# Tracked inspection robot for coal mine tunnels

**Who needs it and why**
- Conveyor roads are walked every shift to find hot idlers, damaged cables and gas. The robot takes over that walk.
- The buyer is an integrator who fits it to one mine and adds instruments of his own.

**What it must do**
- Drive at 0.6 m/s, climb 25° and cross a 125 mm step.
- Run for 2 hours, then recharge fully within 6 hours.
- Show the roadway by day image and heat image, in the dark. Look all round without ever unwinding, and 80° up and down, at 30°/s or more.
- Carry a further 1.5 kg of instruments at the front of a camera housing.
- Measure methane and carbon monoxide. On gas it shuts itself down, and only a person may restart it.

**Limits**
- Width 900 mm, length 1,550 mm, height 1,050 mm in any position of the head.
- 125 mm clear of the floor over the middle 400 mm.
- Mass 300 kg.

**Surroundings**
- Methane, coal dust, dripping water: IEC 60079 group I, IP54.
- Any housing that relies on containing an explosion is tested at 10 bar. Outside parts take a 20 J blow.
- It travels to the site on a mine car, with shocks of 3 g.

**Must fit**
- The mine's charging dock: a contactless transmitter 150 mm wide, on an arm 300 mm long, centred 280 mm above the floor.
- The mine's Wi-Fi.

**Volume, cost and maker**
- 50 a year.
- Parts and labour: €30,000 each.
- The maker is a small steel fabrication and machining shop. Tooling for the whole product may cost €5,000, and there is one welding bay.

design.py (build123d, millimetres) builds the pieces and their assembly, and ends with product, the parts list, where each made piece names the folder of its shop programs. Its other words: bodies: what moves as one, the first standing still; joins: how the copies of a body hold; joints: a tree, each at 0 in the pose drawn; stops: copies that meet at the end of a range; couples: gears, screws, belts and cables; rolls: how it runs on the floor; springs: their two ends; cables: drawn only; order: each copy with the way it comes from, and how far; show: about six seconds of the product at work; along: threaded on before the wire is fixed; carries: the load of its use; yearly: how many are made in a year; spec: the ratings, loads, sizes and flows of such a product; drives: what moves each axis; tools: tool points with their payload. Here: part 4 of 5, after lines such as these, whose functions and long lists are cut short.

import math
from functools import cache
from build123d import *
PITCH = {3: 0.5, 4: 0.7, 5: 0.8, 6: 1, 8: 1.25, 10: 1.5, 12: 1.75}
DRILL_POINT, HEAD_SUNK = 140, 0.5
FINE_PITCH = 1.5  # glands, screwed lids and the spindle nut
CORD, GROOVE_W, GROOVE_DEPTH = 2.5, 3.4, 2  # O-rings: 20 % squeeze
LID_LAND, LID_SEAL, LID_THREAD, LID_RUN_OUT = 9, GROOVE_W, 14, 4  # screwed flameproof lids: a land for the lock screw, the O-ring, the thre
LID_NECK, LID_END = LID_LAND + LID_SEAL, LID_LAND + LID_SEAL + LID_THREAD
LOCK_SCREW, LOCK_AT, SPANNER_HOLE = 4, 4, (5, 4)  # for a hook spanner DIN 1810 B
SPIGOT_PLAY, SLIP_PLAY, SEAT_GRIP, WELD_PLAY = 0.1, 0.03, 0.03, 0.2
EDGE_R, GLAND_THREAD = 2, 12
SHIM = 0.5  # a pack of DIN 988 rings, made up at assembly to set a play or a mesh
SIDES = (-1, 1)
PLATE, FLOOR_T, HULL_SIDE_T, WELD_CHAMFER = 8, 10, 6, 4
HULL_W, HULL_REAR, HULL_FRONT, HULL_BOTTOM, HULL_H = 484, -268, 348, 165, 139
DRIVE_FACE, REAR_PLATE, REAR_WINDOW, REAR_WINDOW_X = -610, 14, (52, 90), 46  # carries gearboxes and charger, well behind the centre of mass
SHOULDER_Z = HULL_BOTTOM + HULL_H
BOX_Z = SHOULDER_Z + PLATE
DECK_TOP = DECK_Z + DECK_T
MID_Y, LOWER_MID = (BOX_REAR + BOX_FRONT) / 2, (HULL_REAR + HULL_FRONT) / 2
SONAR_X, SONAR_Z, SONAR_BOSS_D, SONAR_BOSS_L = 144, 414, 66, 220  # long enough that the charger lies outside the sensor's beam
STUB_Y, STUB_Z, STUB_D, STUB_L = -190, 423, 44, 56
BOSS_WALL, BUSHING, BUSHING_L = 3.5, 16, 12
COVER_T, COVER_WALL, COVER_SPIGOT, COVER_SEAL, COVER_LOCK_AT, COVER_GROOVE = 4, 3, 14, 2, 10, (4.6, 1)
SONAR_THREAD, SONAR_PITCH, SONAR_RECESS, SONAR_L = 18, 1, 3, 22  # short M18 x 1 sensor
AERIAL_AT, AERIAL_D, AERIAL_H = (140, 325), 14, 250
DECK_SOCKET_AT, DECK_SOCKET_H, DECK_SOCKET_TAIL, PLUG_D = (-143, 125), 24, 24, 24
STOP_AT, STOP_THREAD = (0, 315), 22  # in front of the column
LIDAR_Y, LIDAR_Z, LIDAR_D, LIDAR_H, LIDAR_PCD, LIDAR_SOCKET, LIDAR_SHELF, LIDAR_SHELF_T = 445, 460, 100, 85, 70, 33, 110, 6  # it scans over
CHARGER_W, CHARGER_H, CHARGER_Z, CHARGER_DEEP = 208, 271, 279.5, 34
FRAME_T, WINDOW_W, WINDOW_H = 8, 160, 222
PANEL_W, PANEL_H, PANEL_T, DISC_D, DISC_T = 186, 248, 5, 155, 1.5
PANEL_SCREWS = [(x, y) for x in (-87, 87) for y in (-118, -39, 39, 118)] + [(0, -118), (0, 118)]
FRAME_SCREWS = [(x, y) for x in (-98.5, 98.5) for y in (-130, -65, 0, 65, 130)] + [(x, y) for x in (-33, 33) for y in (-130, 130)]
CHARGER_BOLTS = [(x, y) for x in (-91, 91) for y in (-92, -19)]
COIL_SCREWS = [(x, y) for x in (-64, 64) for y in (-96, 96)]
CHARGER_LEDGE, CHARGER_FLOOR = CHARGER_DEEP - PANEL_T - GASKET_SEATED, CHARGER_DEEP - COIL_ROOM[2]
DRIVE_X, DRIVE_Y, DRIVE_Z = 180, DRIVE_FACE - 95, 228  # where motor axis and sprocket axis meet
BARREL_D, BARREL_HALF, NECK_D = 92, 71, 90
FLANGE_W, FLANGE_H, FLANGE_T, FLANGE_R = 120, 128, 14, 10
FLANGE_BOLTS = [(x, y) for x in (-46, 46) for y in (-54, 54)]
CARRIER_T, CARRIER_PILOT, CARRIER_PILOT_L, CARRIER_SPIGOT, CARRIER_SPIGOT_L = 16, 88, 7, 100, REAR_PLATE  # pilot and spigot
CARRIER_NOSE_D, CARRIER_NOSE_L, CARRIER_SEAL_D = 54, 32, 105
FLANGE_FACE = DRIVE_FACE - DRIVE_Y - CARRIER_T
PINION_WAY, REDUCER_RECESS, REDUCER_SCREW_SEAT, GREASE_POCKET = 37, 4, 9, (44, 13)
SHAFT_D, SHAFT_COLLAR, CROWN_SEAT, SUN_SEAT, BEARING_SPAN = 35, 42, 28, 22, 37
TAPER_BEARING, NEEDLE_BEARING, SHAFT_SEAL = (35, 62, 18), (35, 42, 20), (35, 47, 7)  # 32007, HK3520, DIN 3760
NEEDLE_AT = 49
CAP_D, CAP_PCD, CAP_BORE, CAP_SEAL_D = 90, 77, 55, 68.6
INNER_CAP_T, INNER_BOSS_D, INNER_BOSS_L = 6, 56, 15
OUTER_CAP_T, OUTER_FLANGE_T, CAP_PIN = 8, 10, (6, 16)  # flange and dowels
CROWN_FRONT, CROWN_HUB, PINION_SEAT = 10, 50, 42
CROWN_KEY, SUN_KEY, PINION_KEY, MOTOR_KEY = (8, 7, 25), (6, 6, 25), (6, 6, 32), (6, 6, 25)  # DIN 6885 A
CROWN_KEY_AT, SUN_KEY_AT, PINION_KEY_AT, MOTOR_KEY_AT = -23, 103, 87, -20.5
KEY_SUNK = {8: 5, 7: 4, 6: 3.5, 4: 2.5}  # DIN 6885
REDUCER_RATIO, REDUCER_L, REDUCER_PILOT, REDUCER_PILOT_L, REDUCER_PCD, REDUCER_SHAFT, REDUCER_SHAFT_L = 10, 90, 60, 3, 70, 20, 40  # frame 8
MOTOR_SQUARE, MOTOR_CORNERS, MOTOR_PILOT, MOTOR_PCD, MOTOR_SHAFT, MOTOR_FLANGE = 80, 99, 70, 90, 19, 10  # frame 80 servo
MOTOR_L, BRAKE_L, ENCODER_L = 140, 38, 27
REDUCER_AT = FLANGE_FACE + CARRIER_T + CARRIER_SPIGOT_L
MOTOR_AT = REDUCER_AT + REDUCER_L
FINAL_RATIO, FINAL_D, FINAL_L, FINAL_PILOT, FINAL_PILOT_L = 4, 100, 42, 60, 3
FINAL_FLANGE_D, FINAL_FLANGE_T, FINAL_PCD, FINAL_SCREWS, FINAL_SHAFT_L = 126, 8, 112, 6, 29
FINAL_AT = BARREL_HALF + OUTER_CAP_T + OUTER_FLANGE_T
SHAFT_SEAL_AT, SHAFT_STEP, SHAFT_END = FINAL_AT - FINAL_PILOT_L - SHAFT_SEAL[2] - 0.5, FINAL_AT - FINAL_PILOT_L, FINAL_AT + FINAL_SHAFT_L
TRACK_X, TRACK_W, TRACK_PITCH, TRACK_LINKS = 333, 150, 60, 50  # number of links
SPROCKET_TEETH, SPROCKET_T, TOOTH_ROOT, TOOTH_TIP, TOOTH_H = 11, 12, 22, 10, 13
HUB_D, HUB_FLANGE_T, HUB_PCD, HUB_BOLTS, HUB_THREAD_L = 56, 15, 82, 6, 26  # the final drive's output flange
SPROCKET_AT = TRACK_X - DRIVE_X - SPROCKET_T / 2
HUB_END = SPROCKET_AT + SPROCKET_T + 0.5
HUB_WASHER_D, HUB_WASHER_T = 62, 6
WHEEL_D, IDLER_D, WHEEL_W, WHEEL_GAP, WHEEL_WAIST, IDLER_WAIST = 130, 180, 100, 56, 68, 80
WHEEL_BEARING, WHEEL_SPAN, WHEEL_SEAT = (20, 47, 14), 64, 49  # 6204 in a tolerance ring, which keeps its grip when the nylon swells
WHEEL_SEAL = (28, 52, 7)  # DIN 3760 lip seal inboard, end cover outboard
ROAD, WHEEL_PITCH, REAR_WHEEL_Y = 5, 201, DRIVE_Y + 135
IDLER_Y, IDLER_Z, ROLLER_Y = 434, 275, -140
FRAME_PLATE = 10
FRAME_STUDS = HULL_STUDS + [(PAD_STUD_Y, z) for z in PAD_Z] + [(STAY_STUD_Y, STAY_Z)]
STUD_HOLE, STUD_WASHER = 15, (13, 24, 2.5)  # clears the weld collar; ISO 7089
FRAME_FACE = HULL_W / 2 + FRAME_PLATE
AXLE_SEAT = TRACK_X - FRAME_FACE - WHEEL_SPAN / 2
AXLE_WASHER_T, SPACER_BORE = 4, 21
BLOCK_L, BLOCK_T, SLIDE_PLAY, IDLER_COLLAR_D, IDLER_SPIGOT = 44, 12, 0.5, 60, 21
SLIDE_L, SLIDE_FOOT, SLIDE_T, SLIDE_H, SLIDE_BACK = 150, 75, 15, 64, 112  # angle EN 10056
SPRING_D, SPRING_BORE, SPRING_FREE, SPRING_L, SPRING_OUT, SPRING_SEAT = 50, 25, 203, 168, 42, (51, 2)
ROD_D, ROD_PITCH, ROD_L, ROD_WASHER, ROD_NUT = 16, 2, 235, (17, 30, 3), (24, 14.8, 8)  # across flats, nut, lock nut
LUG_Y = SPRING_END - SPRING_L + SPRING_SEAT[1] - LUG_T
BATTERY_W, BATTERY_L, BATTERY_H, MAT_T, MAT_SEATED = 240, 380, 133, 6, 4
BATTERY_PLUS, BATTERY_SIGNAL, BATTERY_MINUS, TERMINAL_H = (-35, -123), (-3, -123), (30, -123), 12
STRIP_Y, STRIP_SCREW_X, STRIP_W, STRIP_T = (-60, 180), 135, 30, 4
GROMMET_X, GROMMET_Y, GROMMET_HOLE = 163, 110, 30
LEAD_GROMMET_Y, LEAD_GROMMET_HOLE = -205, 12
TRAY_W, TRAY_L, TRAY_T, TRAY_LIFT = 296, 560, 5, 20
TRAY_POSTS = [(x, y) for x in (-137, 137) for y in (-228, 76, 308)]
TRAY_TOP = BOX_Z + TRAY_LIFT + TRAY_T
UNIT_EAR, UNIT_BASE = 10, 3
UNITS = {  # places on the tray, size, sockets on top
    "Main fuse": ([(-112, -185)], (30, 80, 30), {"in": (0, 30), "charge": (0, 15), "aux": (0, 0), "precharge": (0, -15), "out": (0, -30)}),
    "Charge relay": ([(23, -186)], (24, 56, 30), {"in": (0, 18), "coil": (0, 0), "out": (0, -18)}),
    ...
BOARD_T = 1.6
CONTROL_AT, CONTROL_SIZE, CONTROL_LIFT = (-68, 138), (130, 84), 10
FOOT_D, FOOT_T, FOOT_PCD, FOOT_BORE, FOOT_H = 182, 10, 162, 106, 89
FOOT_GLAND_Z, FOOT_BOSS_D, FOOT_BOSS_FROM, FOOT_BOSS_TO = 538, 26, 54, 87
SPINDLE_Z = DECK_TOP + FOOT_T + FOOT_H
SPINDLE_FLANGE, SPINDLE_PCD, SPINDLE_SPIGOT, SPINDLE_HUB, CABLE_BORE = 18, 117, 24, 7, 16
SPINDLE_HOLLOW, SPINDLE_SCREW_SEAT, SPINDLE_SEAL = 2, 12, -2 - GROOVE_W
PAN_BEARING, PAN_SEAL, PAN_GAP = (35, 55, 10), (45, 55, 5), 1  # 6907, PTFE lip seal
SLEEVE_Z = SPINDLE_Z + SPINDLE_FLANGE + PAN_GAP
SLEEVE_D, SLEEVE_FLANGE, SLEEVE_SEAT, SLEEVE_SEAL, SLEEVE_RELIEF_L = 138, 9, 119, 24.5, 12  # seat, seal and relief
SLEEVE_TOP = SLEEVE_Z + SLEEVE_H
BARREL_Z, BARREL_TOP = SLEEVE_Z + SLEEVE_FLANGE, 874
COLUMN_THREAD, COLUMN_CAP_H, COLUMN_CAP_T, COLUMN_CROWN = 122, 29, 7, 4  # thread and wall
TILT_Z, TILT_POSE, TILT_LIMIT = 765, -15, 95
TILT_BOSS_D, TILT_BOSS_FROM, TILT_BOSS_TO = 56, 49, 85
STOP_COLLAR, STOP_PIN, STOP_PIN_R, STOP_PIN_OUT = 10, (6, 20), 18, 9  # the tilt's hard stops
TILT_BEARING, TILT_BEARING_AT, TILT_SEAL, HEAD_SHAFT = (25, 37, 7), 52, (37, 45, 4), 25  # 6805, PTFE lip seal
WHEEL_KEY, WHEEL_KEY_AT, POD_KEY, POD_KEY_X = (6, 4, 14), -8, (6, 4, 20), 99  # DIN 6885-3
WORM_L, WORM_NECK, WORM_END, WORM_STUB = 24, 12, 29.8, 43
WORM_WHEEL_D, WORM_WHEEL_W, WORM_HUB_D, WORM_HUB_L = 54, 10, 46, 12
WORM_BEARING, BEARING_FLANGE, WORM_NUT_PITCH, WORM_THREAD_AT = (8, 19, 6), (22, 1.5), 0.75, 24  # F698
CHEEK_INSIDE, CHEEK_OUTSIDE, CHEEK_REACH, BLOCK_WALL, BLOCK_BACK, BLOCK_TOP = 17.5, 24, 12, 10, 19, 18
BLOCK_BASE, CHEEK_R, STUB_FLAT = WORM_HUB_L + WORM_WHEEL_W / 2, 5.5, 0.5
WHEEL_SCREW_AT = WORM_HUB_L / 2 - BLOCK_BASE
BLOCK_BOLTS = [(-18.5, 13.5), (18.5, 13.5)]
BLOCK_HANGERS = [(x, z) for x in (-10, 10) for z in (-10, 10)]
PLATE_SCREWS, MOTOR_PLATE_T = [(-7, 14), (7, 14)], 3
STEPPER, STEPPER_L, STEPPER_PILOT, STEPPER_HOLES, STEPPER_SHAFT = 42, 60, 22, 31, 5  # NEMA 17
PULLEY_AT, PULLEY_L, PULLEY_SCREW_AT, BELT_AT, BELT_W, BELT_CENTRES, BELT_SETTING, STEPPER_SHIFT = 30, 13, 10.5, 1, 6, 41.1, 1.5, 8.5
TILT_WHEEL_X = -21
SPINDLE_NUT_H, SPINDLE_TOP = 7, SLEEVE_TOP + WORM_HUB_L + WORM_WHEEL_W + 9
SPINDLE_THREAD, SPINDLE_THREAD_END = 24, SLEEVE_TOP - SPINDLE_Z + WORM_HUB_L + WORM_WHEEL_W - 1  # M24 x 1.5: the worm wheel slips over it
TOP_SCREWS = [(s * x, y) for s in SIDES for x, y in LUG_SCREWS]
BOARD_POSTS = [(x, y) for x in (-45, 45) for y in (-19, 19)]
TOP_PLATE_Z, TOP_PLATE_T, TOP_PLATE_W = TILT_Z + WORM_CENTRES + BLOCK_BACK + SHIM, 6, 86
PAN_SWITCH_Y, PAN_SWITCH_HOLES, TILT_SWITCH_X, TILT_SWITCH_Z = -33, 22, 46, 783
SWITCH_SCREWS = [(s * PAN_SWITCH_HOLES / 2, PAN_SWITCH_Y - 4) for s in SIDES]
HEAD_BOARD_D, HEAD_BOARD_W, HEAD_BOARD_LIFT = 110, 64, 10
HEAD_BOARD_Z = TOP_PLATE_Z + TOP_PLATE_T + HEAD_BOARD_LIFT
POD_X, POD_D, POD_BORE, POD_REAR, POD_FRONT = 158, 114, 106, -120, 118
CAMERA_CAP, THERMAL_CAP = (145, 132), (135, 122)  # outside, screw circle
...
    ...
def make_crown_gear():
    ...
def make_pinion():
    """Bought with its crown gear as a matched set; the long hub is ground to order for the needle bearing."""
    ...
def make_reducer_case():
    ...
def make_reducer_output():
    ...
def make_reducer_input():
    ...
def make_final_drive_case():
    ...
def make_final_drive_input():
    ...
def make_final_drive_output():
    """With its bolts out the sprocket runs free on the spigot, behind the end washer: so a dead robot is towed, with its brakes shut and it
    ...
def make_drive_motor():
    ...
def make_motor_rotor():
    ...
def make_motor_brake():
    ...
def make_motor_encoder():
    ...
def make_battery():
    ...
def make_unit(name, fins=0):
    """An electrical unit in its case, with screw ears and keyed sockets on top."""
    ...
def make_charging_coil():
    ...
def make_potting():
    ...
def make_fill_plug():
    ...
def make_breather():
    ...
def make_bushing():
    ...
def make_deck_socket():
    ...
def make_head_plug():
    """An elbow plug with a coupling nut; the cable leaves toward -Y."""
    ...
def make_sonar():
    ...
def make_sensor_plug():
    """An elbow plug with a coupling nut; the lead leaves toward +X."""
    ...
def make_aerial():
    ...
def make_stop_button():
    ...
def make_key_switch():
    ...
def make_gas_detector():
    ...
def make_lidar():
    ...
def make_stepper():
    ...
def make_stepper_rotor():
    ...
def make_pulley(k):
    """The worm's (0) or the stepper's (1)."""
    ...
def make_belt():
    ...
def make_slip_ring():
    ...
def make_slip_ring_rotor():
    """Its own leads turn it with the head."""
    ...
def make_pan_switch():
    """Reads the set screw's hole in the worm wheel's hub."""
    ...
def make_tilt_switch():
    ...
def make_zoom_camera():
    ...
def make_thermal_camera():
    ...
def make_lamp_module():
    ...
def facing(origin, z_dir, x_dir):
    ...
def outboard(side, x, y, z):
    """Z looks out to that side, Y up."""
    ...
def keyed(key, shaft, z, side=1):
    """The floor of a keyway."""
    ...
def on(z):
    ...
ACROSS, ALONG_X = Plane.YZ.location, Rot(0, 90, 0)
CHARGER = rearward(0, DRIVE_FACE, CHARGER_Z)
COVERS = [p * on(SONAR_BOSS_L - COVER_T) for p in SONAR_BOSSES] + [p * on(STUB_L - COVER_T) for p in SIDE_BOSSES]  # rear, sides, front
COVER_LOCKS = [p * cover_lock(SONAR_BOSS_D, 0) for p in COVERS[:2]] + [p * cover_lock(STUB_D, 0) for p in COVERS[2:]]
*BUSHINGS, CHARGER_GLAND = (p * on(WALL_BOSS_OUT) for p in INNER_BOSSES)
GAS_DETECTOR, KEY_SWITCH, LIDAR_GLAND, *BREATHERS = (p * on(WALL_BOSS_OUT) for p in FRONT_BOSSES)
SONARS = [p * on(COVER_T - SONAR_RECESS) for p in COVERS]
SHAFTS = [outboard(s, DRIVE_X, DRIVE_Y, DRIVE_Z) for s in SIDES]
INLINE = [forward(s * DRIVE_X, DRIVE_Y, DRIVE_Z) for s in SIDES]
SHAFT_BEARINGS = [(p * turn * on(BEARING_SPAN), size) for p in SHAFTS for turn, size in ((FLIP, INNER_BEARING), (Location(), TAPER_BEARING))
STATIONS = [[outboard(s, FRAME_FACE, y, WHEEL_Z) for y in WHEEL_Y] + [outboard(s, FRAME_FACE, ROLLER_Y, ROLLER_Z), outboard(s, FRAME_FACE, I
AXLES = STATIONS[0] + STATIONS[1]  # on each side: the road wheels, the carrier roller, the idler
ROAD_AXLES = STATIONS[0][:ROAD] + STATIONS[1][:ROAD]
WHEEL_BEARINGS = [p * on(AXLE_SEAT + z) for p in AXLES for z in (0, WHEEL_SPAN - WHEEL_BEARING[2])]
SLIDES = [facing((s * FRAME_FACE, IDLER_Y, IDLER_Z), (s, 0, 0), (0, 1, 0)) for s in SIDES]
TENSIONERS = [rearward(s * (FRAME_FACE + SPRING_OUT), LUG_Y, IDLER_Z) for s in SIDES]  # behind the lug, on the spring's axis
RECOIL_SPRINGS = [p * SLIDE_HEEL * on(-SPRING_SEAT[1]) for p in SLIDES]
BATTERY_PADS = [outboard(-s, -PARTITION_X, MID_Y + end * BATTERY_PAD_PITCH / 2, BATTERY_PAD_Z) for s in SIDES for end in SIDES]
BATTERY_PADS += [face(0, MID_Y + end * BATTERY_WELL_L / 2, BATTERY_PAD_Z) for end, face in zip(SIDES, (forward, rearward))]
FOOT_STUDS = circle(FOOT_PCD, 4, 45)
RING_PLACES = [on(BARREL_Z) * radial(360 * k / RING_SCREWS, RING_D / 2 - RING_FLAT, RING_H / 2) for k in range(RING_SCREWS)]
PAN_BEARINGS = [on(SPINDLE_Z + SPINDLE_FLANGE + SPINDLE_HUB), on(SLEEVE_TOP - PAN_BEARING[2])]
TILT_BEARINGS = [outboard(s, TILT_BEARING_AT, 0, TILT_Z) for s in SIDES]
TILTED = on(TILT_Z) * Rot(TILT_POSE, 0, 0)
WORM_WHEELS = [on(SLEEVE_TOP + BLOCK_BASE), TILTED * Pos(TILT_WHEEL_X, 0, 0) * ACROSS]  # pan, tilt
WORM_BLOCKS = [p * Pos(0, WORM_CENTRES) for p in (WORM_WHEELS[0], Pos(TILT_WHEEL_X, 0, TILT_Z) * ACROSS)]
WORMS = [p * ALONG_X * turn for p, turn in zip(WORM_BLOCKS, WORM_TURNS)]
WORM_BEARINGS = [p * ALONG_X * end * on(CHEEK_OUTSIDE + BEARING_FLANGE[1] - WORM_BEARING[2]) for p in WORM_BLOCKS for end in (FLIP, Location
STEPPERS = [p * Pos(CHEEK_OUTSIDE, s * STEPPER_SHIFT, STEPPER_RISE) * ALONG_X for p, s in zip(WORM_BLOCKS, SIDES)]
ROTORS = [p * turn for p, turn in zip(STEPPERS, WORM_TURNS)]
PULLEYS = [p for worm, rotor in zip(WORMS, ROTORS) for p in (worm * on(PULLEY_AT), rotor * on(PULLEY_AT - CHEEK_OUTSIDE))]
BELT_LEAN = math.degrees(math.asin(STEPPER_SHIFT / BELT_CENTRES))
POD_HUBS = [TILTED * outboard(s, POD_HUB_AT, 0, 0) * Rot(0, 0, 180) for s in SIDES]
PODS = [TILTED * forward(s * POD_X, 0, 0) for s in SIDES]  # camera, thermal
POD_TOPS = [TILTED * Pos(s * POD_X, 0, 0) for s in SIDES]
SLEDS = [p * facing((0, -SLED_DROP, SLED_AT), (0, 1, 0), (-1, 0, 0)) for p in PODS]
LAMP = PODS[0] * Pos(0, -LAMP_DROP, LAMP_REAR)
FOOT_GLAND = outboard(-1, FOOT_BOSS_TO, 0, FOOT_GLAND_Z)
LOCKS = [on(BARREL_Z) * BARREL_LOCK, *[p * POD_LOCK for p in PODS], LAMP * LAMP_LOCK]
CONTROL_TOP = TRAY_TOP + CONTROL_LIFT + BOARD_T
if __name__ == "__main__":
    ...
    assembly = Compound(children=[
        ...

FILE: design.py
        *[Pos(x, MID_Y + y, DECK_TOP) * make_cap_screw(8, 20) for x, y in DECK_SCREWS],  # Deck screw
        *[Pos(x, y, DECK_TOP) * make_weld_stud(8, 20) for x, y in FOOT_STUDS],  # Foot stud
        *[p * make_sensor_cover() for p in COVERS[:2]],  # Sensor cover
        *[p * make_side_cover() for p in COVERS[2:]],  # Side cover
        *[p * on(-COVER_SEAL - GROOVE_W / 2) * make_o_ring(SONAR_BOSS_D - 2 * (COVER_WALL + GROOVE_DEPTH)) for p in COVERS[:2]],  # Sensor cover seal
        *[p * on(-COVER_SEAL - GROOVE_W / 2) * make_o_ring(STUB_D - 2 * (COVER_WALL + GROOVE_DEPTH)) for p in COVERS[2:]],  # Side cover seal
        *[p * on(LOCK_SCREW) * make_set_screw(LOCK_SCREW, LOCK_SCREW) for p in COVER_LOCKS],  # Cover screw
        *[p * make_sonar() for p in SONARS],  # Ultrasonic sensor
        *[p * on(-SONAR_L) * make_sensor_plug() for p in SONARS],  # Sensor plug
        *[p * make_bushing() for p in BUSHINGS],  # Bushing
        *[p * make_breather() for p in BREATHERS],  # Breather
        Pos(*AERIAL_AT, DECK_TOP) * make_aerial(),  # Aerial-1
        Pos(*STOP_AT, DECK_TOP) * make_stop_button(),  # Stop button-1
        GAS_DETECTOR * make_gas_detector(),  # Gas detector-1
        KEY_SWITCH * make_key_switch(),  # Key switch-1
        Pos(0, LIDAR_Y, LIDAR_Z) * make_lidar(),  # Lidar-1
        *[Pos(x, LIDAR_Y + y, LIDAR_Z - LIDAR_SHELF_T) * FLIP * make_cap_screw(6, 16) for x, y in circle(LIDAR_PCD, 4, 45)],  # Lidar screw
        *[p * make_gland(16) for p in (CHARGER_GLAND, FOOT_GLAND)],  # Large gland
        Pos(*DECK_SOCKET_AT, DECK_TOP) * make_deck_socket(),  # Deck socket-1
        Pos(*DECK_SOCKET_AT, DECK_TOP) * make_head_plug(),  # Head plug-1
        *[p * make_gland(12) for p in (LIDAR_GLAND, PODS[0] * POD_GLAND, LAMP * LAMP_GLAND)],  # Small gland

        CHARGER * make_charger_box(),  # Charger box-1
        *[CHARGER * Pos(x, y, -REAR_PLATE) * FLIP * make_cap_screw(8, 25) for x, y in CHARGER_BOLTS],  # Charger bolt
        CHARGER * on(CHARGER_FLOOR) * make_charging_coil(),  # Charging receiver-1
        *[CHARGER * Pos(x, y, CHARGER_FLOOR + UNIT_BASE) * make_cap_screw(4, 8) for x, y in COIL_SCREWS],  # Receiver screw
        CHARGER * on(CHARGER_LEDGE) * make_panel_gasket(),  # Panel gasket-1
        CHARGER * on(CHARGER_DEEP - PANEL_T) * make_charger_panel(),  # Charger panel-1
        CHARGER * on(CHARGER_DEEP) * make_charger_frame(),  # Charger frame-1
        *[CHARGER * Pos(x, y, CHARGER_DEEP + FRAME_T - 5 - HEAD_SUNK) * make_cap_screw(5, 20) for x, y in PANEL_SCREWS],  # Panel screw
        *[CHARGER * Pos(x, y, CHARGER_DEEP + FRAME_T - 4 - HEAD_SUNK) * make_cap_screw(4, 12) for x, y in FRAME_SCREWS],  # Frame screw
        CHARGER * on(CHARGER_FLOOR) * make_potting(),  # Potting-1
        CHARGER * FILLER * make_fill_plug(),  # Fill plug-1

        *[Pos(s * DRIVE_X, DRIVE_Y, DRIVE_Z) * make_gearbox_housing() for s in SIDES],  # Gearbox housing
        *[p * FLIP * on(BARREL_HALF + INNER_CAP_T + INNER_BOSS_L) * make_set_screw(8, 8) for p in SHAFTS],  # Grease plug
        *[p * Pos(x, y, FLANGE_FACE - FLANGE_T) * FLIP * make_cap_screw(8, 40) for p in INLINE for x, y in FLANGE_BOLTS],  # Gearbox screw
        *[p * make_output_shaft() for p in SHAFTS],  # Output shaft
        *[p * FLIP * make_crown_gear() for p in SHAFTS],  # Crown gear
        *[p * keyed(CROWN_KEY, CROWN_SEAT, CROWN_KEY_AT, s) * make_key(*CROWN_KEY) for p in SHAFTS for s in SIDES],  # Crown key
        *[p * make_inner_ring(*size) for p, size in SHAFT_BEARINGS[::2]],  # Inner bearing cone
        *[p * make_outer_ring(*size) for p, size in SHAFT_BEARINGS[::2]],  # Inner bearing cup
        *[p * make_inner_ring(*size) for p, size in SHAFT_BEARINGS[1::2]],  # Shaft bearing cone
        *[p * make_outer_ring(*size) for p, size in SHAFT_BEARINGS[1::2]],  # Shaft bearing cup
        *[p * on(size[2]) * make_washer(50, TAPER_BEARING[1] - SPIGOT_PLAY, SHIM) for p, size in SHAFT_BEARINGS],  # Bearing shim
        *[p * end * on(BARREL_HALF - GROOVE_DEPTH / 2) * make_o_ring(TAPER_BEARING[1]) for p in SHAFTS for end in (FLIP, Location())],  # Cap seal
        *[p * FLIP * on(BARREL_HALF) * make_inner_cap() for p in SHAFTS],  # Inner cap
        *[p * on(BARREL_HALF) * make_outer_cap() for p in SHAFTS],  # Outer cap
        *[p * end * Pos(x, y, BARREL_HALF + t) * make_cap_screw(6, 20) for p in SHAFTS for end, t in ((FLIP, INNER_CAP_T), (Location(), OUTER_CAP_T)) for x, y in circle(CAP_PCD, 4, 45)],  # Cap screw
        *[p * Pos(x, y, BARREL_HALF - CAP_PIN[1] / 2) * make_dowel(*CAP_PIN) for p in SHAFTS for x, y in circle(CAP_PCD, 2, 90)],  # Cap pin
        *[p * on(SHAFT_SEAL_AT) * make_plain_ring(SHAFT_SEAL[0] - 0.6, *SHAFT_SEAL[1:]) for p in SHAFTS],  # Shaft seal
        *[p * keyed(SUN_KEY, SUN_SEAT, SUN_KEY_AT) * make_key(*SUN_KEY) for p in SHAFTS],  # Sun key
        *[p * on(FINAL_AT) * make_final_drive_case() for p in SHAFTS],  # Final drive case
        *[p * on(FINAL_AT) * make_final_drive_input() for p in SHAFTS],  # Final drive input
        *[p * on(FINAL_AT) * make_final_drive_output() for p in SHAFTS],  # Final drive output
        *[p * Pos(x, y, FINAL_AT + FINAL_FLANGE_T) * make_cap_screw(6, 16) for p in SHAFTS for x, y in circle(FINAL_PCD, FINAL_SCREWS)],  # Final drive screw
        *[p * on(SPROCKET_AT) * make_sprocket() for p in SHAFTS],  # Sprocket
        *[p * Pos(x, y, SPROCKET_AT + SPROCKET_T) * make_hex_bolt(8, 25) for p in SHAFTS for x, y in circle(HUB_PCD, HUB_BOLTS)],  # Sprocket bolt
        *[p * on(HUB_END) * make_hub_washer() for p in SHAFTS],  # Hub washer
        *[p * on(HUB_END + HUB_WASHER_T) * make_hex_bolt(12, 30) for p in SHAFTS],  # Shaft bolt
        *[p * on(FLANGE_FACE) * make_pinion_carrier() for p in INLINE],  # Pinion carrier
        *[p * on(FLANGE_FACE) * CARRIER_PLUG * make_cap_screw(6, 8) for p in INLINE],  # Carrier screw
        *[p * on(FLANGE_FACE + z) * make_o_ring(CARRIER_SEAL_D + 1) for p in INLINE for z in (GROOVE_DEPTH / 2, CARRIER_T - GROOVE_DEPTH / 2)],  # Carrier seal
        *[p * on(NEEDLE_AT) * make_plain_ring(*NEEDLE_BEARING) for p in INLINE],  # Needle bearing
        *[p * on(NEEDLE_AT + NEEDLE_BEARING[2]) * make_needle_spacer() for p in INLINE],  # Needle spacer
        *[p * make_pinion() for p in INLINE],  # Pinion
        *[p * keyed(PINION_KEY, REDUCER_SHAFT, PINION_KEY_AT) * make_key(*PINION_KEY) for p in INLINE],  # Pinion key
        *[p * on(PINION_SEAT) * FLIP * make_cap_screw(6, 40) for p in INLINE],  # Pinion screw
        *[p * on(REDUCER_AT) * make_reducer_case() for p in INLINE],  # Reducer case
        *[p * on(REDUCER_AT) * make_reducer_output() for p in INLINE],  # Reducer output
        *[p * on(REDUCER_AT) * make_reducer_input() for p in INLINE],  # Reducer input
        *[p * Pos(x, y, FLANGE_FACE + REDUCER_SCREW_SEAT) * FLIP * make_cap_screw(6, 30) for p in INLINE for x, y in circle(REDUCER_PCD, 4, 45)],  # Reducer screw
        *[p * on(MOTOR_AT) * make_drive_motor() for p in INLINE],  # Drive motor
        *[p * on(MOTOR_AT) * make_motor_rotor() for p in INLINE],  # Motor rotor
        *[p * keyed(MOTOR_KEY, MOTOR_SHAFT, MOTOR_AT + MOTOR_KEY_AT) * make_key(*MOTOR_KEY) for p in INLINE],  # Motor key
        *[p * on(MOTOR_AT + MOTOR_L) * make_motor_brake() for p in INLINE],  # Motor brake
        *[p * on(MOTOR_AT + MOTOR_L + BRAKE_L) * make_motor_encoder() for p in INLINE],  # Motor encoder
        *[p * Pos(x, y, MOTOR_AT + MOTOR_FLANGE) * make_cap_screw(5, 20) for p in INLINE for x, y in circle(MOTOR_PCD, 4, 45)],  # Motor screw

        *[Pos(s * (FRAME_FACE - FRAME_PLATE / 2) - FRAME_PLATE / 2, 0, 0) * ACROSS * make_track_frame() for s in SIDES],  # Track frame
        *[outboard(s, FRAME_FACE, y, z) * make_washer(*STUD_WASHER) for s in SIDES for y, z in FRAME_STUDS],  # Frame washer
        *[outboard(s, FRAME_FACE + STUD_WASHER[2], y, z) * make_lock_nut(12) for s in SIDES for y, z in FRAME_STUDS],  # Frame nut
        *[facing((s * FRAME_FACE, LUG_Y, IDLER_Z), (0, 1, 0), (s, 0, 0)) * make_tension_lug() for s in SIDES],  # Tension lug
        *[p * make_idler_slide() for p in SLIDES],  # Idler slide
        *[p * SLIDE_HEEL * on(-SLIDE_T) * FLIP * make_tension_rod() for p in SLIDES],  # Tension screw
        *[p * make_recoil_spring() for p in RECOIL_SPRINGS],  # Recoil spring
        *[p * make_washer(*ROD_WASHER) for p in TENSIONERS],  # Tension washer
        *[p * on(ROD_WASHER[2]) * make_rod_nut(ROD_NUT[1]) for p in TENSIONERS],  # Tension nut
        *[p * on(ROD_WASHER[2] + ROD_NUT[1]) * make_rod_nut(ROD_NUT[2]) for p in TENSIONERS],  # Tension lock nut
        *[p * make_idler_block() for p in SLIDES],  # Idler block
        *[p * on(-FRAME_PLATE - SLIDE_PLAY - BLOCK_T) * FLIP * make_cap_screw(12, 40) for p in SLIDES],  # Idler screw
        *[p * on(SLIDE_T) * make_idler_axle() for p in SLIDES],  # Idler axle
        *[p * make_wheel_axle() for p in ROAD_AXLES],  # Wheel axle
        *[side[ROAD] * make_roller_axle() for side in STATIONS],  # Roller axle
        *[p * on(AXLE_SEAT + WHEEL_SPAN / 2) * make_road_wheel() for side in STATIONS for p in side[:-1]],  # Road wheel
        *[side[-1] * on(AXLE_SEAT + WHEEL_SPAN / 2) * make_idler() for side in STATIONS],  # Idler
        *[p * make_inner_ring(*WHEEL_BEARING) for p in WHEEL_BEARINGS],  # Wheel bearing inner
        *[p * make_outer_ring(*WHEEL_BEARING) for p in WHEEL_BEARINGS],  # Wheel bearing outer
        *[p * make_washer(WHEEL_BEARING[1] - SEAT_GRIP, WHEEL_SEAT, WHEEL_BEARING[2]) for p in WHEEL_BEARINGS],  # Tolerance ring
        *[p * on(AXLE_SEAT + WHEEL_BEARING[2]) * make_wheel_spacer() for p in AXLES],  # Wheel spacer
        *[p * on(AXLE_SEAT + WHEEL_SPAN) * make_axle_washer() for p in AXLES],  # Axle washer
        *[p * on(AXLE_SEAT + WHEEL_SPAN + AXLE_WASHER_T) * make_cap_screw(10, 25) for p in AXLES],  # Wheel screw
        *[p * on(AXLE_SEAT + (WHEEL_SPAN - WHEEL_W) / 2) * make_plain_ring(WHEEL_SEAL[0] - 0.4, *WHEEL_SEAL[1:]) for p in AXLES],  # Wheel seal
        *[p * on(AXLE_SEAT + (WHEEL_SPAN + WHEEL_W) / 2 - WHEEL_SEAL[2]) * make_end_cover(*WHEEL_SEAL[1:]) for p in AXLES],  # Wheel cover
        *[p * on(-FRAME_PLATE) * FLIP * make_axle_washer() for p in ROAD_AXLES],  # Axle washer
        *[p * on(-FRAME_PLATE - AXLE_WASHER_T) * FLIP * make_hex_bolt(10, 25) for p in ROAD_AXLES],  # Axle bolt
        *[Pos(s * TRACK_X, 0, 0) * make_track() for s in SIDES],  # Track

        Pos(0, MID_Y, HULL_BOTTOM + FLOOR_T) * make_battery_mat(),  # Battery mat-1
        *[p * make_battery_pad() for p in BATTERY_PADS],  # Battery pad
        Pos(0, MID_Y, HULL_BOTTOM + FLOOR_T + MAT_SEATED) * make_battery(),  # Battery-1
        *[Pos(0, y, BOX_Z) * make_battery_strip() for y in STRIP_Y],  # Battery strip
        *[Pos(s * STRIP_SCREW_X, y, BOX_Z + STRIP_T) * make_cap_screw(6, 12) for y in STRIP_Y for s in SIDES],  # Strip screw
        *[Pos(s * GROMMET_X, GROMMET_Y, SHOULDER_Z) * make_grommet(GROMMET_HOLE, PLATE) for s in SIDES],  # Grommet
        *[Pos(x, y, BOX_Z) * make_standoff(5, TRAY_LIFT, 8) for x, y in TRAY_POSTS],  # Tray standoff
        on(BOX_Z + TRAY_LIFT) * make_tray(),  # Tray-1
        Pos(0, BATTERY_PLUS[1], BOX_Z + TRAY_LIFT) * make_tray_grommet(),  # Tray grommet-1
        Pos(0, LEAD_GROMMET_Y, BOX_Z + TRAY_LIFT) * make_grommet(LEAD_GROMMET_HOLE, TRAY_T),  # Lead grommet-1
        *[Pos(x, y, TRAY_TOP) * make_cap_screw(5, 12) for x, y in TRAY_POSTS],  # Tray screw
        Pos(*UNITS["Main fuse"][0][0], TRAY_TOP) * make_unit("Main fuse"),  # Main fuse-1
        Pos(*UNITS["Contactor"][0][0], TRAY_TOP) * make_unit("Contactor"),  # Contactor-1
        Pos(*UNITS["Precharge"][0][0], TRAY_TOP) * make_unit("Precharge"),  # Precharge-1
        Pos(*UNITS["Charge relay"][0][0], TRAY_TOP) * make_unit("Charge relay"),  # Charge relay-1
        Pos(*UNITS["Trip relay"][0][0], TRAY_TOP) * make_unit("Trip relay"),  # Trip relay-1
        Pos(*UNITS["Chopper"][0][0], TRAY_TOP) * make_unit("Chopper", 6),  # Chopper-1
        Pos(*UNITS["Converter"][0][0], TRAY_TOP) * make_unit("Converter"),  # Converter-1
        *[Pos(x, y, TRAY_TOP) * make_unit("Servo drive") for x, y in UNITS["Servo drive"][0]],  # Servo drive
        Pos(*UNITS["Barrier"][0][0], TRAY_TOP) * make_unit("Barrier"),  # Barrier-1
        Pos(*UNITS["Radio"][0][0], TRAY_TOP) * make_unit("Radio"),  # Radio-1
        Pos(*UNITS["Computer"][0][0], TRAY_TOP) * make_unit("Computer", 18),  # Computer-1
        *[Pos(x, y, TRAY_TOP + UNIT_BASE) * make_cap_screw(4, 8) for x, y in UNIT_SCREWS],  # Unit screw
        *[Pos(x, y, TRAY_TOP) * make_standoff(3, CONTROL_LIFT, 5) for x, y in CONTROL_POSTS],  # Control standoff
        Pos(*CONTROL_AT, TRAY_TOP + CONTROL_LIFT) * make_control_board(),  # Control board-1
        *[Pos(x, y, CONTROL_TOP) * make_cap_screw(3, 6) for x, y in CONTROL_POSTS],  # Control screw

        on(DECK_TOP) * make_foot_flange(),  # Foot flange-1
        *[Pos(x, y, DECK_TOP + FOOT_T) * make_lock_nut(8) for x, y in FOOT_STUDS],  # Foot nut
        on(DECK_TOP + FOOT_T) * make_foot_tube(),  # Foot tube-1
        outboard(-1, FOOT_BOSS_FROM, 0, FOOT_GLAND_Z) * make_gland_boss(),  # Gland boss-1
        on(SPINDLE_Z) * make_spindle(),  # Spindle-1
        *[p * make_o_ring(FOOT_BORE - 2 * GROOVE_DEPTH) for p in [on(SPINDLE_Z + SPINDLE_SEAL + GROOVE_W / 2)] + [p * on(POD_FRONT - LID_LAND - LID_SEAL / 2) for p in PODS]],  # Spigot seal
        *[Pos(x, y, SPINDLE_Z + SPINDLE_SCREW_SEAT) * make_cap_screw(5, 20) for x, y in circle(SPINDLE_PCD, 6, 30)],  # Spindle screw
        on(SLEEVE_Z) * make_lip_seal(*PAN_SEAL),  # Pan seal-1
        *[p * make_inner_ring(*PAN_BEARING) for p in PAN_BEARINGS],  # Pan bearing inner
        *[p * make_outer_ring(*PAN_BEARING) for p in PAN_BEARINGS],  # Pan bearing outer
        on(SLEEVE_Z) * make_pan_sleeve(),  # Pan sleeve-1
        on(SLEEVE_Z + SLEEVE_SEAL + GROOVE_W / 2) * make_o_ring(SLEEVE_SEAT - 2 * GROOVE_DEPTH),  # Sleeve seal-1
        on(SLEEVE_TOP + WORM_HUB_L + WORM_WHEEL_W) * make_spindle_nut(),  # Spindle nut-1
        on(SPINDLE_TOP) * make_slip_ring(),  # Slip ring-1
        on(SPINDLE_TOP) * make_slip_ring_rotor(),  # Slip ring rotor-1
        on(BARREL_Z) * make_barrel(),  # Barrel-1
        on(BARREL_Z) * make_joint_ring(),  # Joint ring-1
        *[p * make_cap_screw(5, 20) for p in RING_PLACES],  # Ring screw
        *[outboard(s, TILT_BOSS_FROM, 0, TILT_Z) * Rot(0, 0, 90 - s * 90) * make_tilt_boss() for s in SIDES],  # Tilt boss
        *[on(TOP_PLATE_Z - PLATE) * Rot(0, 0, 90 - s * 90) * make_barrel_lug() for s in SIDES],  # Barrel lug
        *[p * make_inner_ring(*TILT_BEARING) for p in TILT_BEARINGS],  # Tilt bearing inner
        *[p * make_outer_ring(*TILT_BEARING) for p in TILT_BEARINGS],  # Tilt bearing outer
        on(BARREL_TOP) * make_column_cap(),  # Column cap-1
        on(BARREL_TOP - LID_LAND - LID_SEAL / 2) * make_o_ring(COLUMN_THREAD - 2 * GROOVE_DEPTH),  # Column seal-1
        *[p * on(LOCK_SCREW) * make_set_screw(LOCK_SCREW, LOCK_SCREW) for p in LOCKS],  # Lock screw
        *[p * make_worm_wheel() for p in WORM_WHEELS],  # Worm wheel
        *[p * keyed(WHEEL_KEY, HEAD_SHAFT, WHEEL_KEY_AT) * make_key(*WHEEL_KEY) for p in WORM_WHEELS],  # Wheel key
        *[p * radial(90, HEAD_SHAFT / 2 - KEY_SUNK[4] + WHEEL_KEY[1] + 8, WHEEL_SCREW_AT) * make_set_screw(5, 8) for p in WORM_WHEELS],  # Wheel set screw
        WORM_WHEELS[1] * Pos(0, -STOP_PIN_R, -BLOCK_BASE - STOP_PIN_OUT) * make_dowel(*STOP_PIN),  # Stop pin-1
        *[p * make_worm_block() for p in WORM_BLOCKS],  # Worm block
        *[p * make_worm() for p in WORMS],  # Worm

        *[p * make_inner_ring(*WORM_BEARING) for p in WORM_BEARINGS],  # Worm bearing inner
        *[p * make_outer_ring(*WORM_BEARING, BEARING_FLANGE) for p in WORM_BEARINGS],  # Worm bearing outer
        *[p * on(WORM_BEARING[2]) * make_worm_nut() for p in WORM_BEARINGS],  # Worm nut
        WORM_BLOCKS[0] * Pos(CHEEK_OUTSIDE, 0, 0) * ACROSS * make_motor_plate(),  # Motor plate-1
        WORM_BLOCKS[1] * Pos(CHEEK_OUTSIDE + MOTOR_PLATE_T, 0, 0) * ACROSS * FLIP * make_motor_plate(),  # Motor plate-2
        *[p * Pos(CHEEK_OUTSIDE + MOTOR_PLATE_T, y, z) * ALONG_X * make_button_screw(3, 10) for p in WORM_BLOCKS for y, z in PLATE_SCREWS],  # Plate screw
        *[p * make_stepper() for p in STEPPERS],  # Stepper
        *[p * make_stepper_rotor() for p in ROTORS],  # Stepper rotor
        *[p * Pos(x * STEPPER_HOLES / 2, y * STEPPER_HOLES / 2, MOTOR_PLATE_T) * make_cap_screw(3, 8) for p in STEPPERS for x in SIDES for y in SIDES],  # Stepper screw
        *[p * make_pulley(0) for p in PULLEYS[::2]],  # Worm pulley
        *[p * make_pulley(1) for p in PULLEYS[1::2]],  # Stepper pulley
        *[p * radial(90, STEPPER_SHAFT / 2 - STUB_FLAT + 4, PULLEY_SCREW_AT) * make_set_screw(3, 4) for p in PULLEYS],  # Pulley screw
        *[p * Pos(PULLEY_AT + BELT_AT, 0, 0) * ACROSS * Rot(0, 0, -s * BELT_LEAN) * make_belt() for p, s in zip(WORM_BLOCKS, SIDES)],  # Belt
        *[WORM_BLOCKS[0] * Pos(x, y, BLOCK_TOP - 4 - HEAD_SUNK) * make_cap_screw(4, 40) for x, y in BLOCK_BOLTS],  # Block bolt
        Pos(0, PAN_SWITCH_Y, SLEEVE_TOP) * make_pan_switch(),  # Pan switch-1
        *[Pos(x, y, SLEEVE_TOP + UNIT_BASE) * make_cap_screw(3, 8) for x, y in SWITCH_SCREWS],  # Switch screw
        *[Pos(TILT_WHEEL_X + z, x, TOP_PLATE_Z - SHIM) * make_washer(4.1, 8, SHIM) for x, z in BLOCK_HANGERS],  # Mesh shim
        on(TOP_PLATE_Z) * make_top_plate(),  # Top plate-1
        *[Pos(x, y, TOP_PLATE_Z + TOP_PLATE_T) * make_button_screw(5, 12) for x, y in TOP_SCREWS],  # Top screw
        *[Pos(TILT_WHEEL_X + z, x, TOP_PLATE_Z + TOP_PLATE_T) * make_cap_screw(4, 16) for x, z in BLOCK_HANGERS],  # Hanger screw
        Pos(TILT_SWITCH_X, 0, TILT_SWITCH_Z) * make_tilt_switch(),  # Tilt switch-1
        *[Pos(x, y, TOP_PLATE_Z + TOP_PLATE_T) * make_standoff(4, HEAD_BOARD_LIFT, TOP_PLATE_T) for x, y in BOARD_POSTS],  # Head standoff
        on(HEAD_BOARD_Z) * make_head_board(),  # Head board-1
        *[Pos(x, y, HEAD_BOARD_Z + BOARD_T) * make_cap_screw(4, 8) for x, y in BOARD_POSTS],  # Head board screw

        TILTED * ACROSS * make_tilt_shaft(),  # Tilt shaft-1
        *[p * make_pod_hub() for p in POD_HUBS],  # Pod hub
        *[outboard(s, TILT_BOSS_TO - TILT_SEAL[2], 0, TILT_Z) * make_lip_seal(TILT_SEAL[0] - 0.2, *TILT_SEAL[1:]) for s in SIDES],  # Tilt seal
        *[p * keyed(POD_KEY, HEAD_SHAFT, POD_KEY_X - POD_HUB_AT) * make_key(*POD_KEY) for p in POD_HUBS],  # Pod key
        *[p * radial(270, HEAD_SHAFT / 2 - DIMPLE + 20, POD_SET_SCREW_X - POD_HUB_AT) * make_cone_screw(8, 20) for p in POD_HUBS],  # Hub set screw
        PODS[0] * make_camera_tube(),  # Camera tube-1
        PODS[1] * make_thermal_tube(),  # Thermal tube-1
        *[p * make_entry_boss() for p in (PODS[0] * POD_GLAND, LAMP * LAMP_GLAND, PODS[1] * SPARE_ENTRY)],  # Entry boss
        PODS[1] * SPARE_ENTRY * make_hex_bolt(12, GLAND_THREAD),  # Spare plug-1
        PODS[0] * on(POD_REAR) * make_camera_flange(),  # Camera flange-1
        PODS[1] * on(POD_REAR) * make_thermal_flange(),  # Thermal flange-1
        *[p * Pos(*circle(pcd, 1, CAP_DOWEL_ANGLE)[0], POD_REAR - CAP_DOWEL[1] / 2) * make_dowel(*CAP_DOWEL) for p, (_, pcd) in zip(PODS, (CAMERA_CAP, THERMAL_CAP))],  # Cap dowel
        PODS[0] * on(POD_REAR) * make_camera_cap(),  # Camera cap-1
        PODS[1] * on(POD_REAR) * make_thermal_cap(),  # Thermal cap-1
        *[p * on(POD_REAR + POD_SEAL + GROOVE_W / 2) * make_o_ring(POD_SEAT - 2 * GROOVE_DEPTH) for p in PODS],  # Pod seal
        *[p * Pos(x, y, POD_REAR - POD_CAP_T) * FLIP * make_cap_screw(5, 16) for p, (_, pcd) in zip(PODS, (CAMERA_CAP, THERMAL_CAP)) for x, y in circle(pcd, POD_SCREWS, 90)],  # Pod screw
        *[p * make_sled() for p in SLEDS],  # Sled
        *[p * Pos(x, SLED_T, z) * Rot(-90, 0, 0) * make_cap_screw(4, 10) for p in SLEDS for x, z in SLED_SCREWS],  # Sled screw
        SLEDS[0] * on(SLED_T) * make_zoom_camera(),  # Zoom camera-1
        SLEDS[1] * on(SLED_T) * make_thermal_camera(),  # Thermal camera-1
        *[p * Pos(x, y) * FLIP * make_cap_screw(3, 10) for p in SLEDS for x, y in CAMERA_SCREWS],  # Camera screw
        *[p * on(POD_FRONT) * make_pod_bezel() for p in PODS],  # Pod bezel
        PODS[0] * on(POD_FRONT + GLASS_AT) * make_pane(GLASS_D, GLASS_T),  # Camera window-1
        PODS[1] * on(POD_FRONT + GLASS_AT) * make_pane(GLASS_D, GLASS_T),  # Thermal window-1
        PODS[1] * on(POD_FRONT + BEZEL_L) * make_window_guard(),  # Window guard-1
        *[p * on(POD_FRONT + GLASS_AT - CUSHION_SEATED) * make_washer(GLASS_D - 10, GLASS_D, CUSHION_T) for p in PODS],  # Pod cushion
        *[p * on(POD_FRONT + RETAINER_AT) * make_pod_retainer() for p in PODS],  # Pod retainer
        *[p * Pos(0, y, POD_D / 2) * make_shield_post() for p in POD_TOPS for y in SHIELD_POSTS],  # Shield post
        *[POD_TOPS[1] * Pos(0, y, -POD_D / 2) * FLIP * make_shield_post() for y in SHIELD_POSTS],  # Shield post
        *[p * on(SHIELD_H) * make_shield() for p in POD_TOPS],  # Shield
        *[p * Pos(0, y, SHIELD_H + SHIELD_T) * make_button_screw(5, 10) for p in POD_TOPS for y in SHIELD_POSTS],  # Shield screw
        POD_TOPS[0] * Pos(-STEM_T / 2, STEM_AT, LAMP_D / 2 - LAMP_DROP) * ACROSS * make_lamp_stem(),  # Lamp stem-1
        LAMP * make_lamp_body(),  # Lamp body-1
        LAMP * on(LAMP_BACK) * make_lamp_module(),  # Lamp module-1
        LAMP * on(LAMP_L) * make_lamp_bezel(),  # Lamp bezel-1
        LAMP * on(LAMP_L - LID_LAND - LID_SEAL / 2) * make_o_ring(LAMP_THREAD - 2 * GROOVE_DEPTH),  # Lamp seal-1
        LAMP * on(LAMP_L + GLASS_AT) * make_pane(LAMP_GLASS, GLASS_T),  # Lamp window-1
        LAMP * on(LAMP_L + GLASS_AT - CUSHION_SEATED) * make_washer(LAMP_GLASS - 10, LAMP_GLASS, CUSHION_T),  # Lamp cushion-1
        LAMP * on(LAMP_L + RETAINER_AT) * make_lamp_retainer(),  # Lamp retainer-1
    ])


# ================================================================ pieces
S355, S235, C45, STAINLESS, BLACK, BRIGHT, ZINC = "structural steel S355", "mild steel S235", "steel C45", "stainless steel 304", "#26272b paint", "stainless steel", "zinc steel"


def thread(male, d, start, end, pitch=None):
    start, end = ([0, 0, v] if isinstance(v, (int, float)) else list(v) for v in (start, end))
    return {"male": male, "d": d, "pitch": pitch or PITCH.get(d, FINE_PITCH), "from": start, "to": end}


def lid_thread(d, mouth=None):
    """The thread of a screwed lid, or of the socket whose mouth lies at that z."""
    if mouth is None:
        return [thread(True, d, -LID_END, -LID_NECK)]
    return [thread(False, d, mouth - LID_NECK, mouth - LID_END - 1)]


def retainer_thread(glass, male):
    return [thread(male, glass + RETAINER_OVER, *((0, RETAINER_L) if male else (RETAINER_AT - 1, GLASS_AT)))]


def holes_tapped(d, points, start, end):
    return [thread(False, d, (x, y, start), (x, y, end)) for x, y in points]


def unit(name, grams, finish, material="steel", **more):
    return {"bought": name, "grams": grams, "finish": finish, "material": material, **more}


MADE = [
    (S355, BLACK, ["Floor", "Hull rear", "Motor shell", "Conduit", "Rear plate", "Frame pad", "Nose stay", "Lifting eye", "Rear eye", "Lidar shelf", "Small wall boss", "Medium wall boss", "Large wall boss",
                   "Hull side", "Hull front", "Partition", "Battery stop", "Shoulder", "Box side", "Box rear", "Box front", "Rim", "Deck", "Deck rib", "Deck eye", "Sensor boss", "Side boss",
                   "Sensor cover", "Side cover", "Charger box", "Charger frame", "Pinion carrier", "Outer cap", "Track frame", "Tension lug", "Roller axle"]),
    ("cast iron", BLACK, ["Gearbox housing"]),
    ("alloy steel 42CrMo4", "steel", ["Output shaft", "Worm"]),
    ("alloy steel 42CrMo4", ZINC, ["Wheel axle", "Idler axle"]),
    (S355, ZINC, ["Idler slide"]),
    ("wear steel 450 HB", BLACK, ["Sprocket"]),
    (C45, ZINC, ["Hub washer", "Idler block", "Axle washer"]),
    (S235, ZINC, ["Needle spacer", "Wheel spacer", "Battery strip", "Motor plate", "Top plate"]),
    ("PA6 V0", "black plastic", ["Road wheel", "Idler"]),  # the flame-retardant, carbon-filled antistatic grade for mines (FRAS), under 1 gigohm
    ("acetal (POM)", "#dcdce8 plastic", ["Charger panel"]),
    ("rubber NBR", "black rubber", ["Panel gasket"]),
    ("foam", "black rubber", ["Battery mat", "Battery pad"]),
    ("FR4", "green plastic", ["Control board", "Head board"]),
    ("aluminium 6061-T6", "aluminium", ["Worm block", "Tray"]),
    (STAINLESS, BRIGHT, ["Inner cap", "Foot flange", "Foot tube", "Gland boss", "Spindle", "Pan sleeve", "Joint ring", "Barrel", "Tilt boss", "Column cap", "Tilt shaft", "Pod hub", "Camera tube",
                         "Thermal tube", "Camera flange", "Thermal flange", "Camera cap", "Thermal cap", "Pod bezel", "Window guard", "Shield", "Shield post", "Sled", "Lamp stem", "Lamp body", "Lamp bezel",
                         "Barrel lug", "Entry boss"]),
    ("brass C360", "brass", ["Pod retainer", "Lamp retainer"]),
]
PLANNED_THREADS = {
    "Column cap": lid_thread(COLUMN_THREAD), "Barrel": lid_thread(COLUMN_THREAD, BARREL_TOP - BARREL_Z),
    "Pod bezel": lid_thread(POD_THREAD) + retainer_thread(GLASS_D, False), "Camera tube": lid_thread(POD_THREAD, POD_FRONT), "Thermal tube": lid_thread(POD_THREAD, POD_FRONT),
    "Lamp bezel": lid_thread(LAMP_THREAD) + retainer_thread(LAMP_GLASS, False), "Lamp body": lid_thread(LAMP_THREAD, LAMP_L),
    "Spindle": [thread(True, SPINDLE_THREAD, SPINDLE_TOP - SPINDLE_Z, SPINDLE_THREAD_END)],
    "Pod retainer": retainer_thread(GLASS_D, True), "Lamp retainer": retainer_thread(LAMP_GLASS, True),
    "Worm": [thread(True, WORM_BEARING[0], s * WORM_END, s * WORM_THREAD_AT, WORM_NUT_PITCH) for s in SIDES],
}
STANDARD = {
    "ISO4762 M3x6": ["Control screw"], "ISO4762 M3x8": ["Stepper screw", "Switch screw"], "ISO4762 M3x10": ["Camera screw"], "ISO7380 M3x10": ["Plate screw"],
    "ISO4762 M4x8": ["Receiver screw", "Unit screw", "Head board screw"], "ISO4762 M4x10": ["Sled screw"], "ISO4762 M4x12": ["Frame screw"], "ISO4762 M4x16": ["Hanger screw"], "ISO4762 M4x40": ["Block bolt"],
    "ISO4762 M5x12": ["Tray screw"], "ISO4762 M5x16": ["Pod screw"], "ISO4762 M5x20": ["Panel screw", "Motor screw", "Spindle screw", "Ring screw"], "ISO7380 M5x10": ["Shield screw"], "ISO7380 M5x12": ["Top screw"],
    "ISO4762 M6x8": ["Carrier screw"], "ISO4762 M6x12": ["Strip screw"], "ISO4762 M6x16": ["Lidar screw", "Final drive screw"], "ISO4762 M6x20": ["Cap screw"],
    "ISO4762 M6x30": ["Reducer screw"], "ISO4762 M6x40": ["Pinion screw"],
    "ISO4762 M8x20": ["Deck screw"],  # class 12.9, proof load 35 kN; the test at 10 bar asks up to 24
    "ISO4762 M8x25": ["Charger bolt"], "ISO4762 M8x40": ["Gearbox screw"], "ISO4762 M10x25": ["Wheel screw"], "ISO4762 M12x40": ["Idler screw"],
    "ISO4017 M8x25": ["Sprocket bolt"], "ISO4017 M10x25": ["Axle bolt"], "ISO4017 M12x30": ["Shaft bolt"],
    f"ROD M{ROD_D}x{ROD_L}": ["Tension screw"], "ISO4032 M16": ["Tension nut"], "ISO4035 M16": ["Tension lock nut"], "ISO7089 M16": ["Tension washer"],
    "ISO4026 M3x4": ["Pulley screw"], "ISO4026 M4x4": ["Lock screw", "Cover screw"], "ISO4026 M5x8": ["Wheel set screw"], "ISO2338 4x10": ["Cap dowel"], "ISO2338 6x16": ["Cap pin"], "ISO2338 6x20": ["Stop pin"],
    "ISO7040 M8": ["Foot nut", "Earth nut"], "ISO7040 M12": ["Frame nut"], "ISO7089 M12": ["Frame washer"],
    "ISO4035 M8x0.75": ["Worm nut"],
    "BEARING 6805": ["Tilt bearing inner", "Tilt bearing outer"],
    "ORING 34x2.5": ["Side cover seal"], "ORING 56x2.5": ["Sensor cover seal"], "ORING 62x2.5": ["Cap seal"], "ORING 72x2.5": ["Lamp seal"], "ORING 92x2.5": ["Pod seal"], "ORING 102x2.5": ["Spigot seal"],
    "ORING 106x2.5": ["Carrier seal"], "ORING 115x2.5": ["Sleeve seal"], "ORING 118x2.5": ["Column seal"],
}
STANDARD_FINISH = {"Deck screw": "blackened steel", "Panel screw": "blackened steel", "Frame screw": "blackened steel", "Lock screw": BRIGHT, "Cover screw": BRIGHT,
                   "Pod screw": BRIGHT, "Ring screw": BRIGHT, "Shield screw": BRIGHT, "Foot nut": BRIGHT, "Earth nut": BRIGHT, "Gearbox screw": BRIGHT}
SERVO = "servo motor 48 V 1 kW 3000 rpm 3.2 N m, frame 80, with 24 V 4 N m spring brake and 2500-line encoder"
REDUCER = f"planetary reducer {REDUCER_RATIO}:1, frame 80, 40 N m, 60 peak, with keyed input hub"
FINAL_DRIVE = f"planetary wheel gearbox {FINAL_RATIO}:1, sealed, 250 N m, output flange on taper rollers for 12 kN, with keyed input hub"
STEPPER_NAME = "stepper motor NEMA 17, 60 long, 24 V drive, 2 A, 0.8 N m"
SLIP_RING = "capsule slip ring, 14 ways, 3 A, 100 Mbit Ethernet"
BOUGHT = {
    "Track": unit(f"rubber track {TRACK_W} x {TRACK_PITCH} x {TRACK_LINKS}, steel cord, flame-retardant and antistatic", 270 * TRACK_LINKS, "#3b3835 rubber", "rubber"),
    "Drive motor": unit(SERVO, 2500, "black paint"), "Motor rotor": unit(SERVO, 950, "steel"), "Motor brake": unit(SERVO, 650, "black paint"), "Motor encoder": unit(SERVO, 150, "black plastic"),
    "Reducer case": unit(REDUCER, 1200, "aluminium", threads=holes_tapped(6, circle(REDUCER_PCD, 4, 45), 0, 12) + holes_tapped(5, circle(MOTOR_PCD, 4, 45), REDUCER_L, REDUCER_L - 14)),
    "Reducer output": unit(REDUCER, 650, "steel", threads=[thread(False, 6, -REDUCER_SHAFT_L, 18 - REDUCER_SHAFT_L)]), "Reducer input": unit(REDUCER, 350, "steel"),
    "Final drive case": unit(FINAL_DRIVE, 1350, BLACK), "Final drive input": unit(FINAL_DRIVE, 220, "steel"),
    "Final drive output": unit(FINAL_DRIVE, 1750, "blackened steel", threads=[thread(False, 12, HUB_END - FINAL_AT, HUB_END - FINAL_AT - HUB_THREAD_L)]
                               + holes_tapped(8, circle(HUB_PCD, HUB_BOLTS), SPROCKET_AT - FINAL_AT, SPROCKET_AT - FINAL_AT - HUB_FLANGE_T)),
    "Recoil spring": unit(f"die spring ISO 10243, heavy load, {SPRING_D} x {SPRING_BORE}, free length {SPRING_FREE}, 117 N/mm", 1000, "#8c2620 paint", "spring steel"),
    "Crown gear": unit("straight bevel gear, module 3, 24 teeth, case-hardened, bore 28 with two keyways", 400, "steel"),
    "Pinion": unit("straight bevel pinion, module 3, 20 teeth, case-hardened, ground hub, bore 20 with keyway", 580, "steel"),
    "Shaft bearing cone": unit("taper roller bearing 32007", 75, "steel"), "Shaft bearing cup": unit("taper roller bearing 32007", 150, "steel"),
    "Inner bearing cone": unit("taper roller bearing 30305", 100, "steel"), "Inner bearing cup": unit("taper roller bearing 30305", 160, "steel"),
    "Wheel bearing inner": unit("ball bearing 6204-2RS", 33, "steel"), "Wheel bearing outer": unit("ball bearing 6204-2RS", 73, "steel"),
    "Wheel seal": unit("radial lip seal DIN 3760 28 x 52 x 7", 14, "black rubber", "rubber NBR"), "Wheel cover": unit("sealing end cover 52 x 7", 14, "black rubber", "rubber NBR"),
    "Pan seal": unit("rotary lip seal 45 x 55 x 5, PTFE-faced lip", 8, "black rubber", "rubber FKM"), "Tilt seal": unit("rotary lip seal 37 x 45 x 4, PTFE-faced lip", 4, "black rubber", "rubber FKM"),
    "Worm wheel": unit("throated worm wheel, bronze CuSn12, module 1.25, 40 teeth, bore 25 with keyway", 210, "bronze", "phosphor bronze",  # bought, not hobbed here
                       threads=[thread(False, 5, (0, WORM_HUB_D / 2, WHEEL_SCREW_AT), (0, key_way_top(WHEEL_KEY, HEAD_SHAFT), WHEEL_SCREW_AT))]),
    "Wheel key": unit("parallel key DIN 6885-3 6 x 4 x 14", 2.4, "steel"), "Pod key": unit("parallel key DIN 6885-3 6 x 4 x 20", 3.5, "steel"),
    "Hub set screw": unit("cone-point set screw ISO 4027 M8 x 20, A2", 6, BRIGHT, STAINLESS, threads=[thread(True, 8, 0, -16)]),
    "Pod cushion": unit("flat gasket 70 x 80 x 1.2", 2, "black rubber", "rubber NBR"), "Lamp cushion": unit("flat gasket 48 x 58 x 1.2", 1.5, "black rubber", "rubber NBR"),
    **{name: unit(f"flameproof barrier cable gland Ex d I, M{d} x 1.5", grams, BRIGHT, STAINLESS, threads=[thread(True, d, 0, -GLAND_THREAD, FINE_PITCH)])
       for name, d, grams in (("Small gland", 12, 35), ("Large gland", 16, 60))},
    "Bushing": unit("flameproof potted line bushing Ex d I, M16 x 1.5", 40, "brass", "brass", threads=[thread(True, BUSHING, 0, -GLAND_THREAD)]),
    "Deck socket": unit("flameproof socket Ex d I, 14 poles, 24 V 5 A, M16 x 1.5", 80, BRIGHT, STAINLESS, threads=[thread(True, 16, 0, -GLAND_THREAD), thread(True, 20, DECK_SOCKET_H, DECK_SOCKET_H - GLAND_THREAD - 3)]),
    "Head plug": unit("flameproof elbow plug Ex d I, 14 poles, 24 V 5 A", 90, "blackened steel", STAINLESS, threads=[thread(False, 20, DECK_SOCKET_H - GLAND_THREAD, DECK_SOCKET_H)]),
    "Pan bearing inner": unit("ball bearing 6907-2RS", 26, "steel"), "Pan bearing outer": unit("ball bearing 6907-2RS", 48, "steel"),
    "Worm bearing inner": unit("flanged ball bearing F698-ZZ", 2.5, "steel"), "Worm bearing outer": unit("flanged ball bearing F698-ZZ", 6, "steel"),
    "Needle bearing": unit("drawn cup needle bearing HK3520", 45, "steel"),
    "Shaft seal": unit("radial lip seal DIN 3760 35 x 47 x 7", 9, "black rubber", "rubber NBR"),
    "Deck seal": unit("O-ring cord 2.5, spliced", 13, "black rubber", "rubber NBR"),
    "Tray grommet": unit("grommet strip for 5 mm sheet", 6, "black rubber", "rubber"),
    "Bearing shim": unit("shim rings DIN 988 50 x 62", 4, "steel"), "Mesh shim": unit("shim rings DIN 988 4 x 8", 0.15, "steel"),
    "Tolerance ring": unit("tolerance ring AN 47 x 14, stainless", 5, "steel", STAINLESS),
    "Grease plug": unit("taper plug DIN 906 M8 x 1", 2, "blackened steel", threads=[thread(True, 8, 0, -8, 1)]),
    "Grommet": unit("grommet for a 30 hole", 5, "black rubber", "rubber"), "Lead grommet": unit("grommet for a 12 hole", 1, "black rubber", "rubber"),
    "Crown key": unit("parallel key DIN 6885 A 8 x 7 x 25", 10, "steel"), "Sun key": unit("parallel key DIN 6885 A 6 x 6 x 25", 7, "steel"),
    "Pinion key": unit("parallel key DIN 6885 A 6 x 6 x 32", 9, "steel"), "Motor key": unit("parallel key DIN 6885 A 6 x 6 x 25", 7, "steel"),
    "Frame stud": unit("weld stud ISO 13918 RD M12 x 30", 24, "steel", S235, threads=[thread(True, 12, 4, 30)]),
    "Foot stud": unit("weld stud ISO 13918 RD M8 x 20, A2", 7, BRIGHT, STAINLESS, threads=[thread(True, 8, 2.5, 20)]),
    "Earth stud": unit("weld stud ISO 13918 RD M8 x 15, A2", 6, BRIGHT, STAINLESS, threads=[thread(True, 8, 2.5, 15)]),
    "Spindle nut": unit("slotted nut DIN 70852, M24 x 1.5", 33, "steel", threads=[thread(False, SPINDLE_THREAD, 0, SPINDLE_NUT_H)]),
    "Tray standoff": unit("hexagon standoff M5 x 20", 8, "brass", "brass", threads=[thread(True, 5, 0, -8), thread(False, 5, TRAY_LIFT, TRAY_LIFT - 10)]),
    "Head standoff": unit("hexagon standoff M4 x 10", 4, "brass", "brass", threads=[thread(True, 4, 0, -TOP_PLATE_T), thread(False, 4, HEAD_BOARD_LIFT, 2)]),
    "Control standoff": unit("hexagon standoff M3 x 10", 2.5, "brass", "brass", threads=[thread(True, 3, 0, -5), thread(False, 3, CONTROL_LIFT, 2)]),
    "Battery": unit("LiFePO4 battery pack 51.2 V 40 Ah 80 A, in a gas-tight case with relief valve and handles, with protection board (BMS), thermistors, remote on-off input, CAN "
                    "and an intrinsically safe 12 V 3 W standby output", 22000, "#2d5a9b paint"),
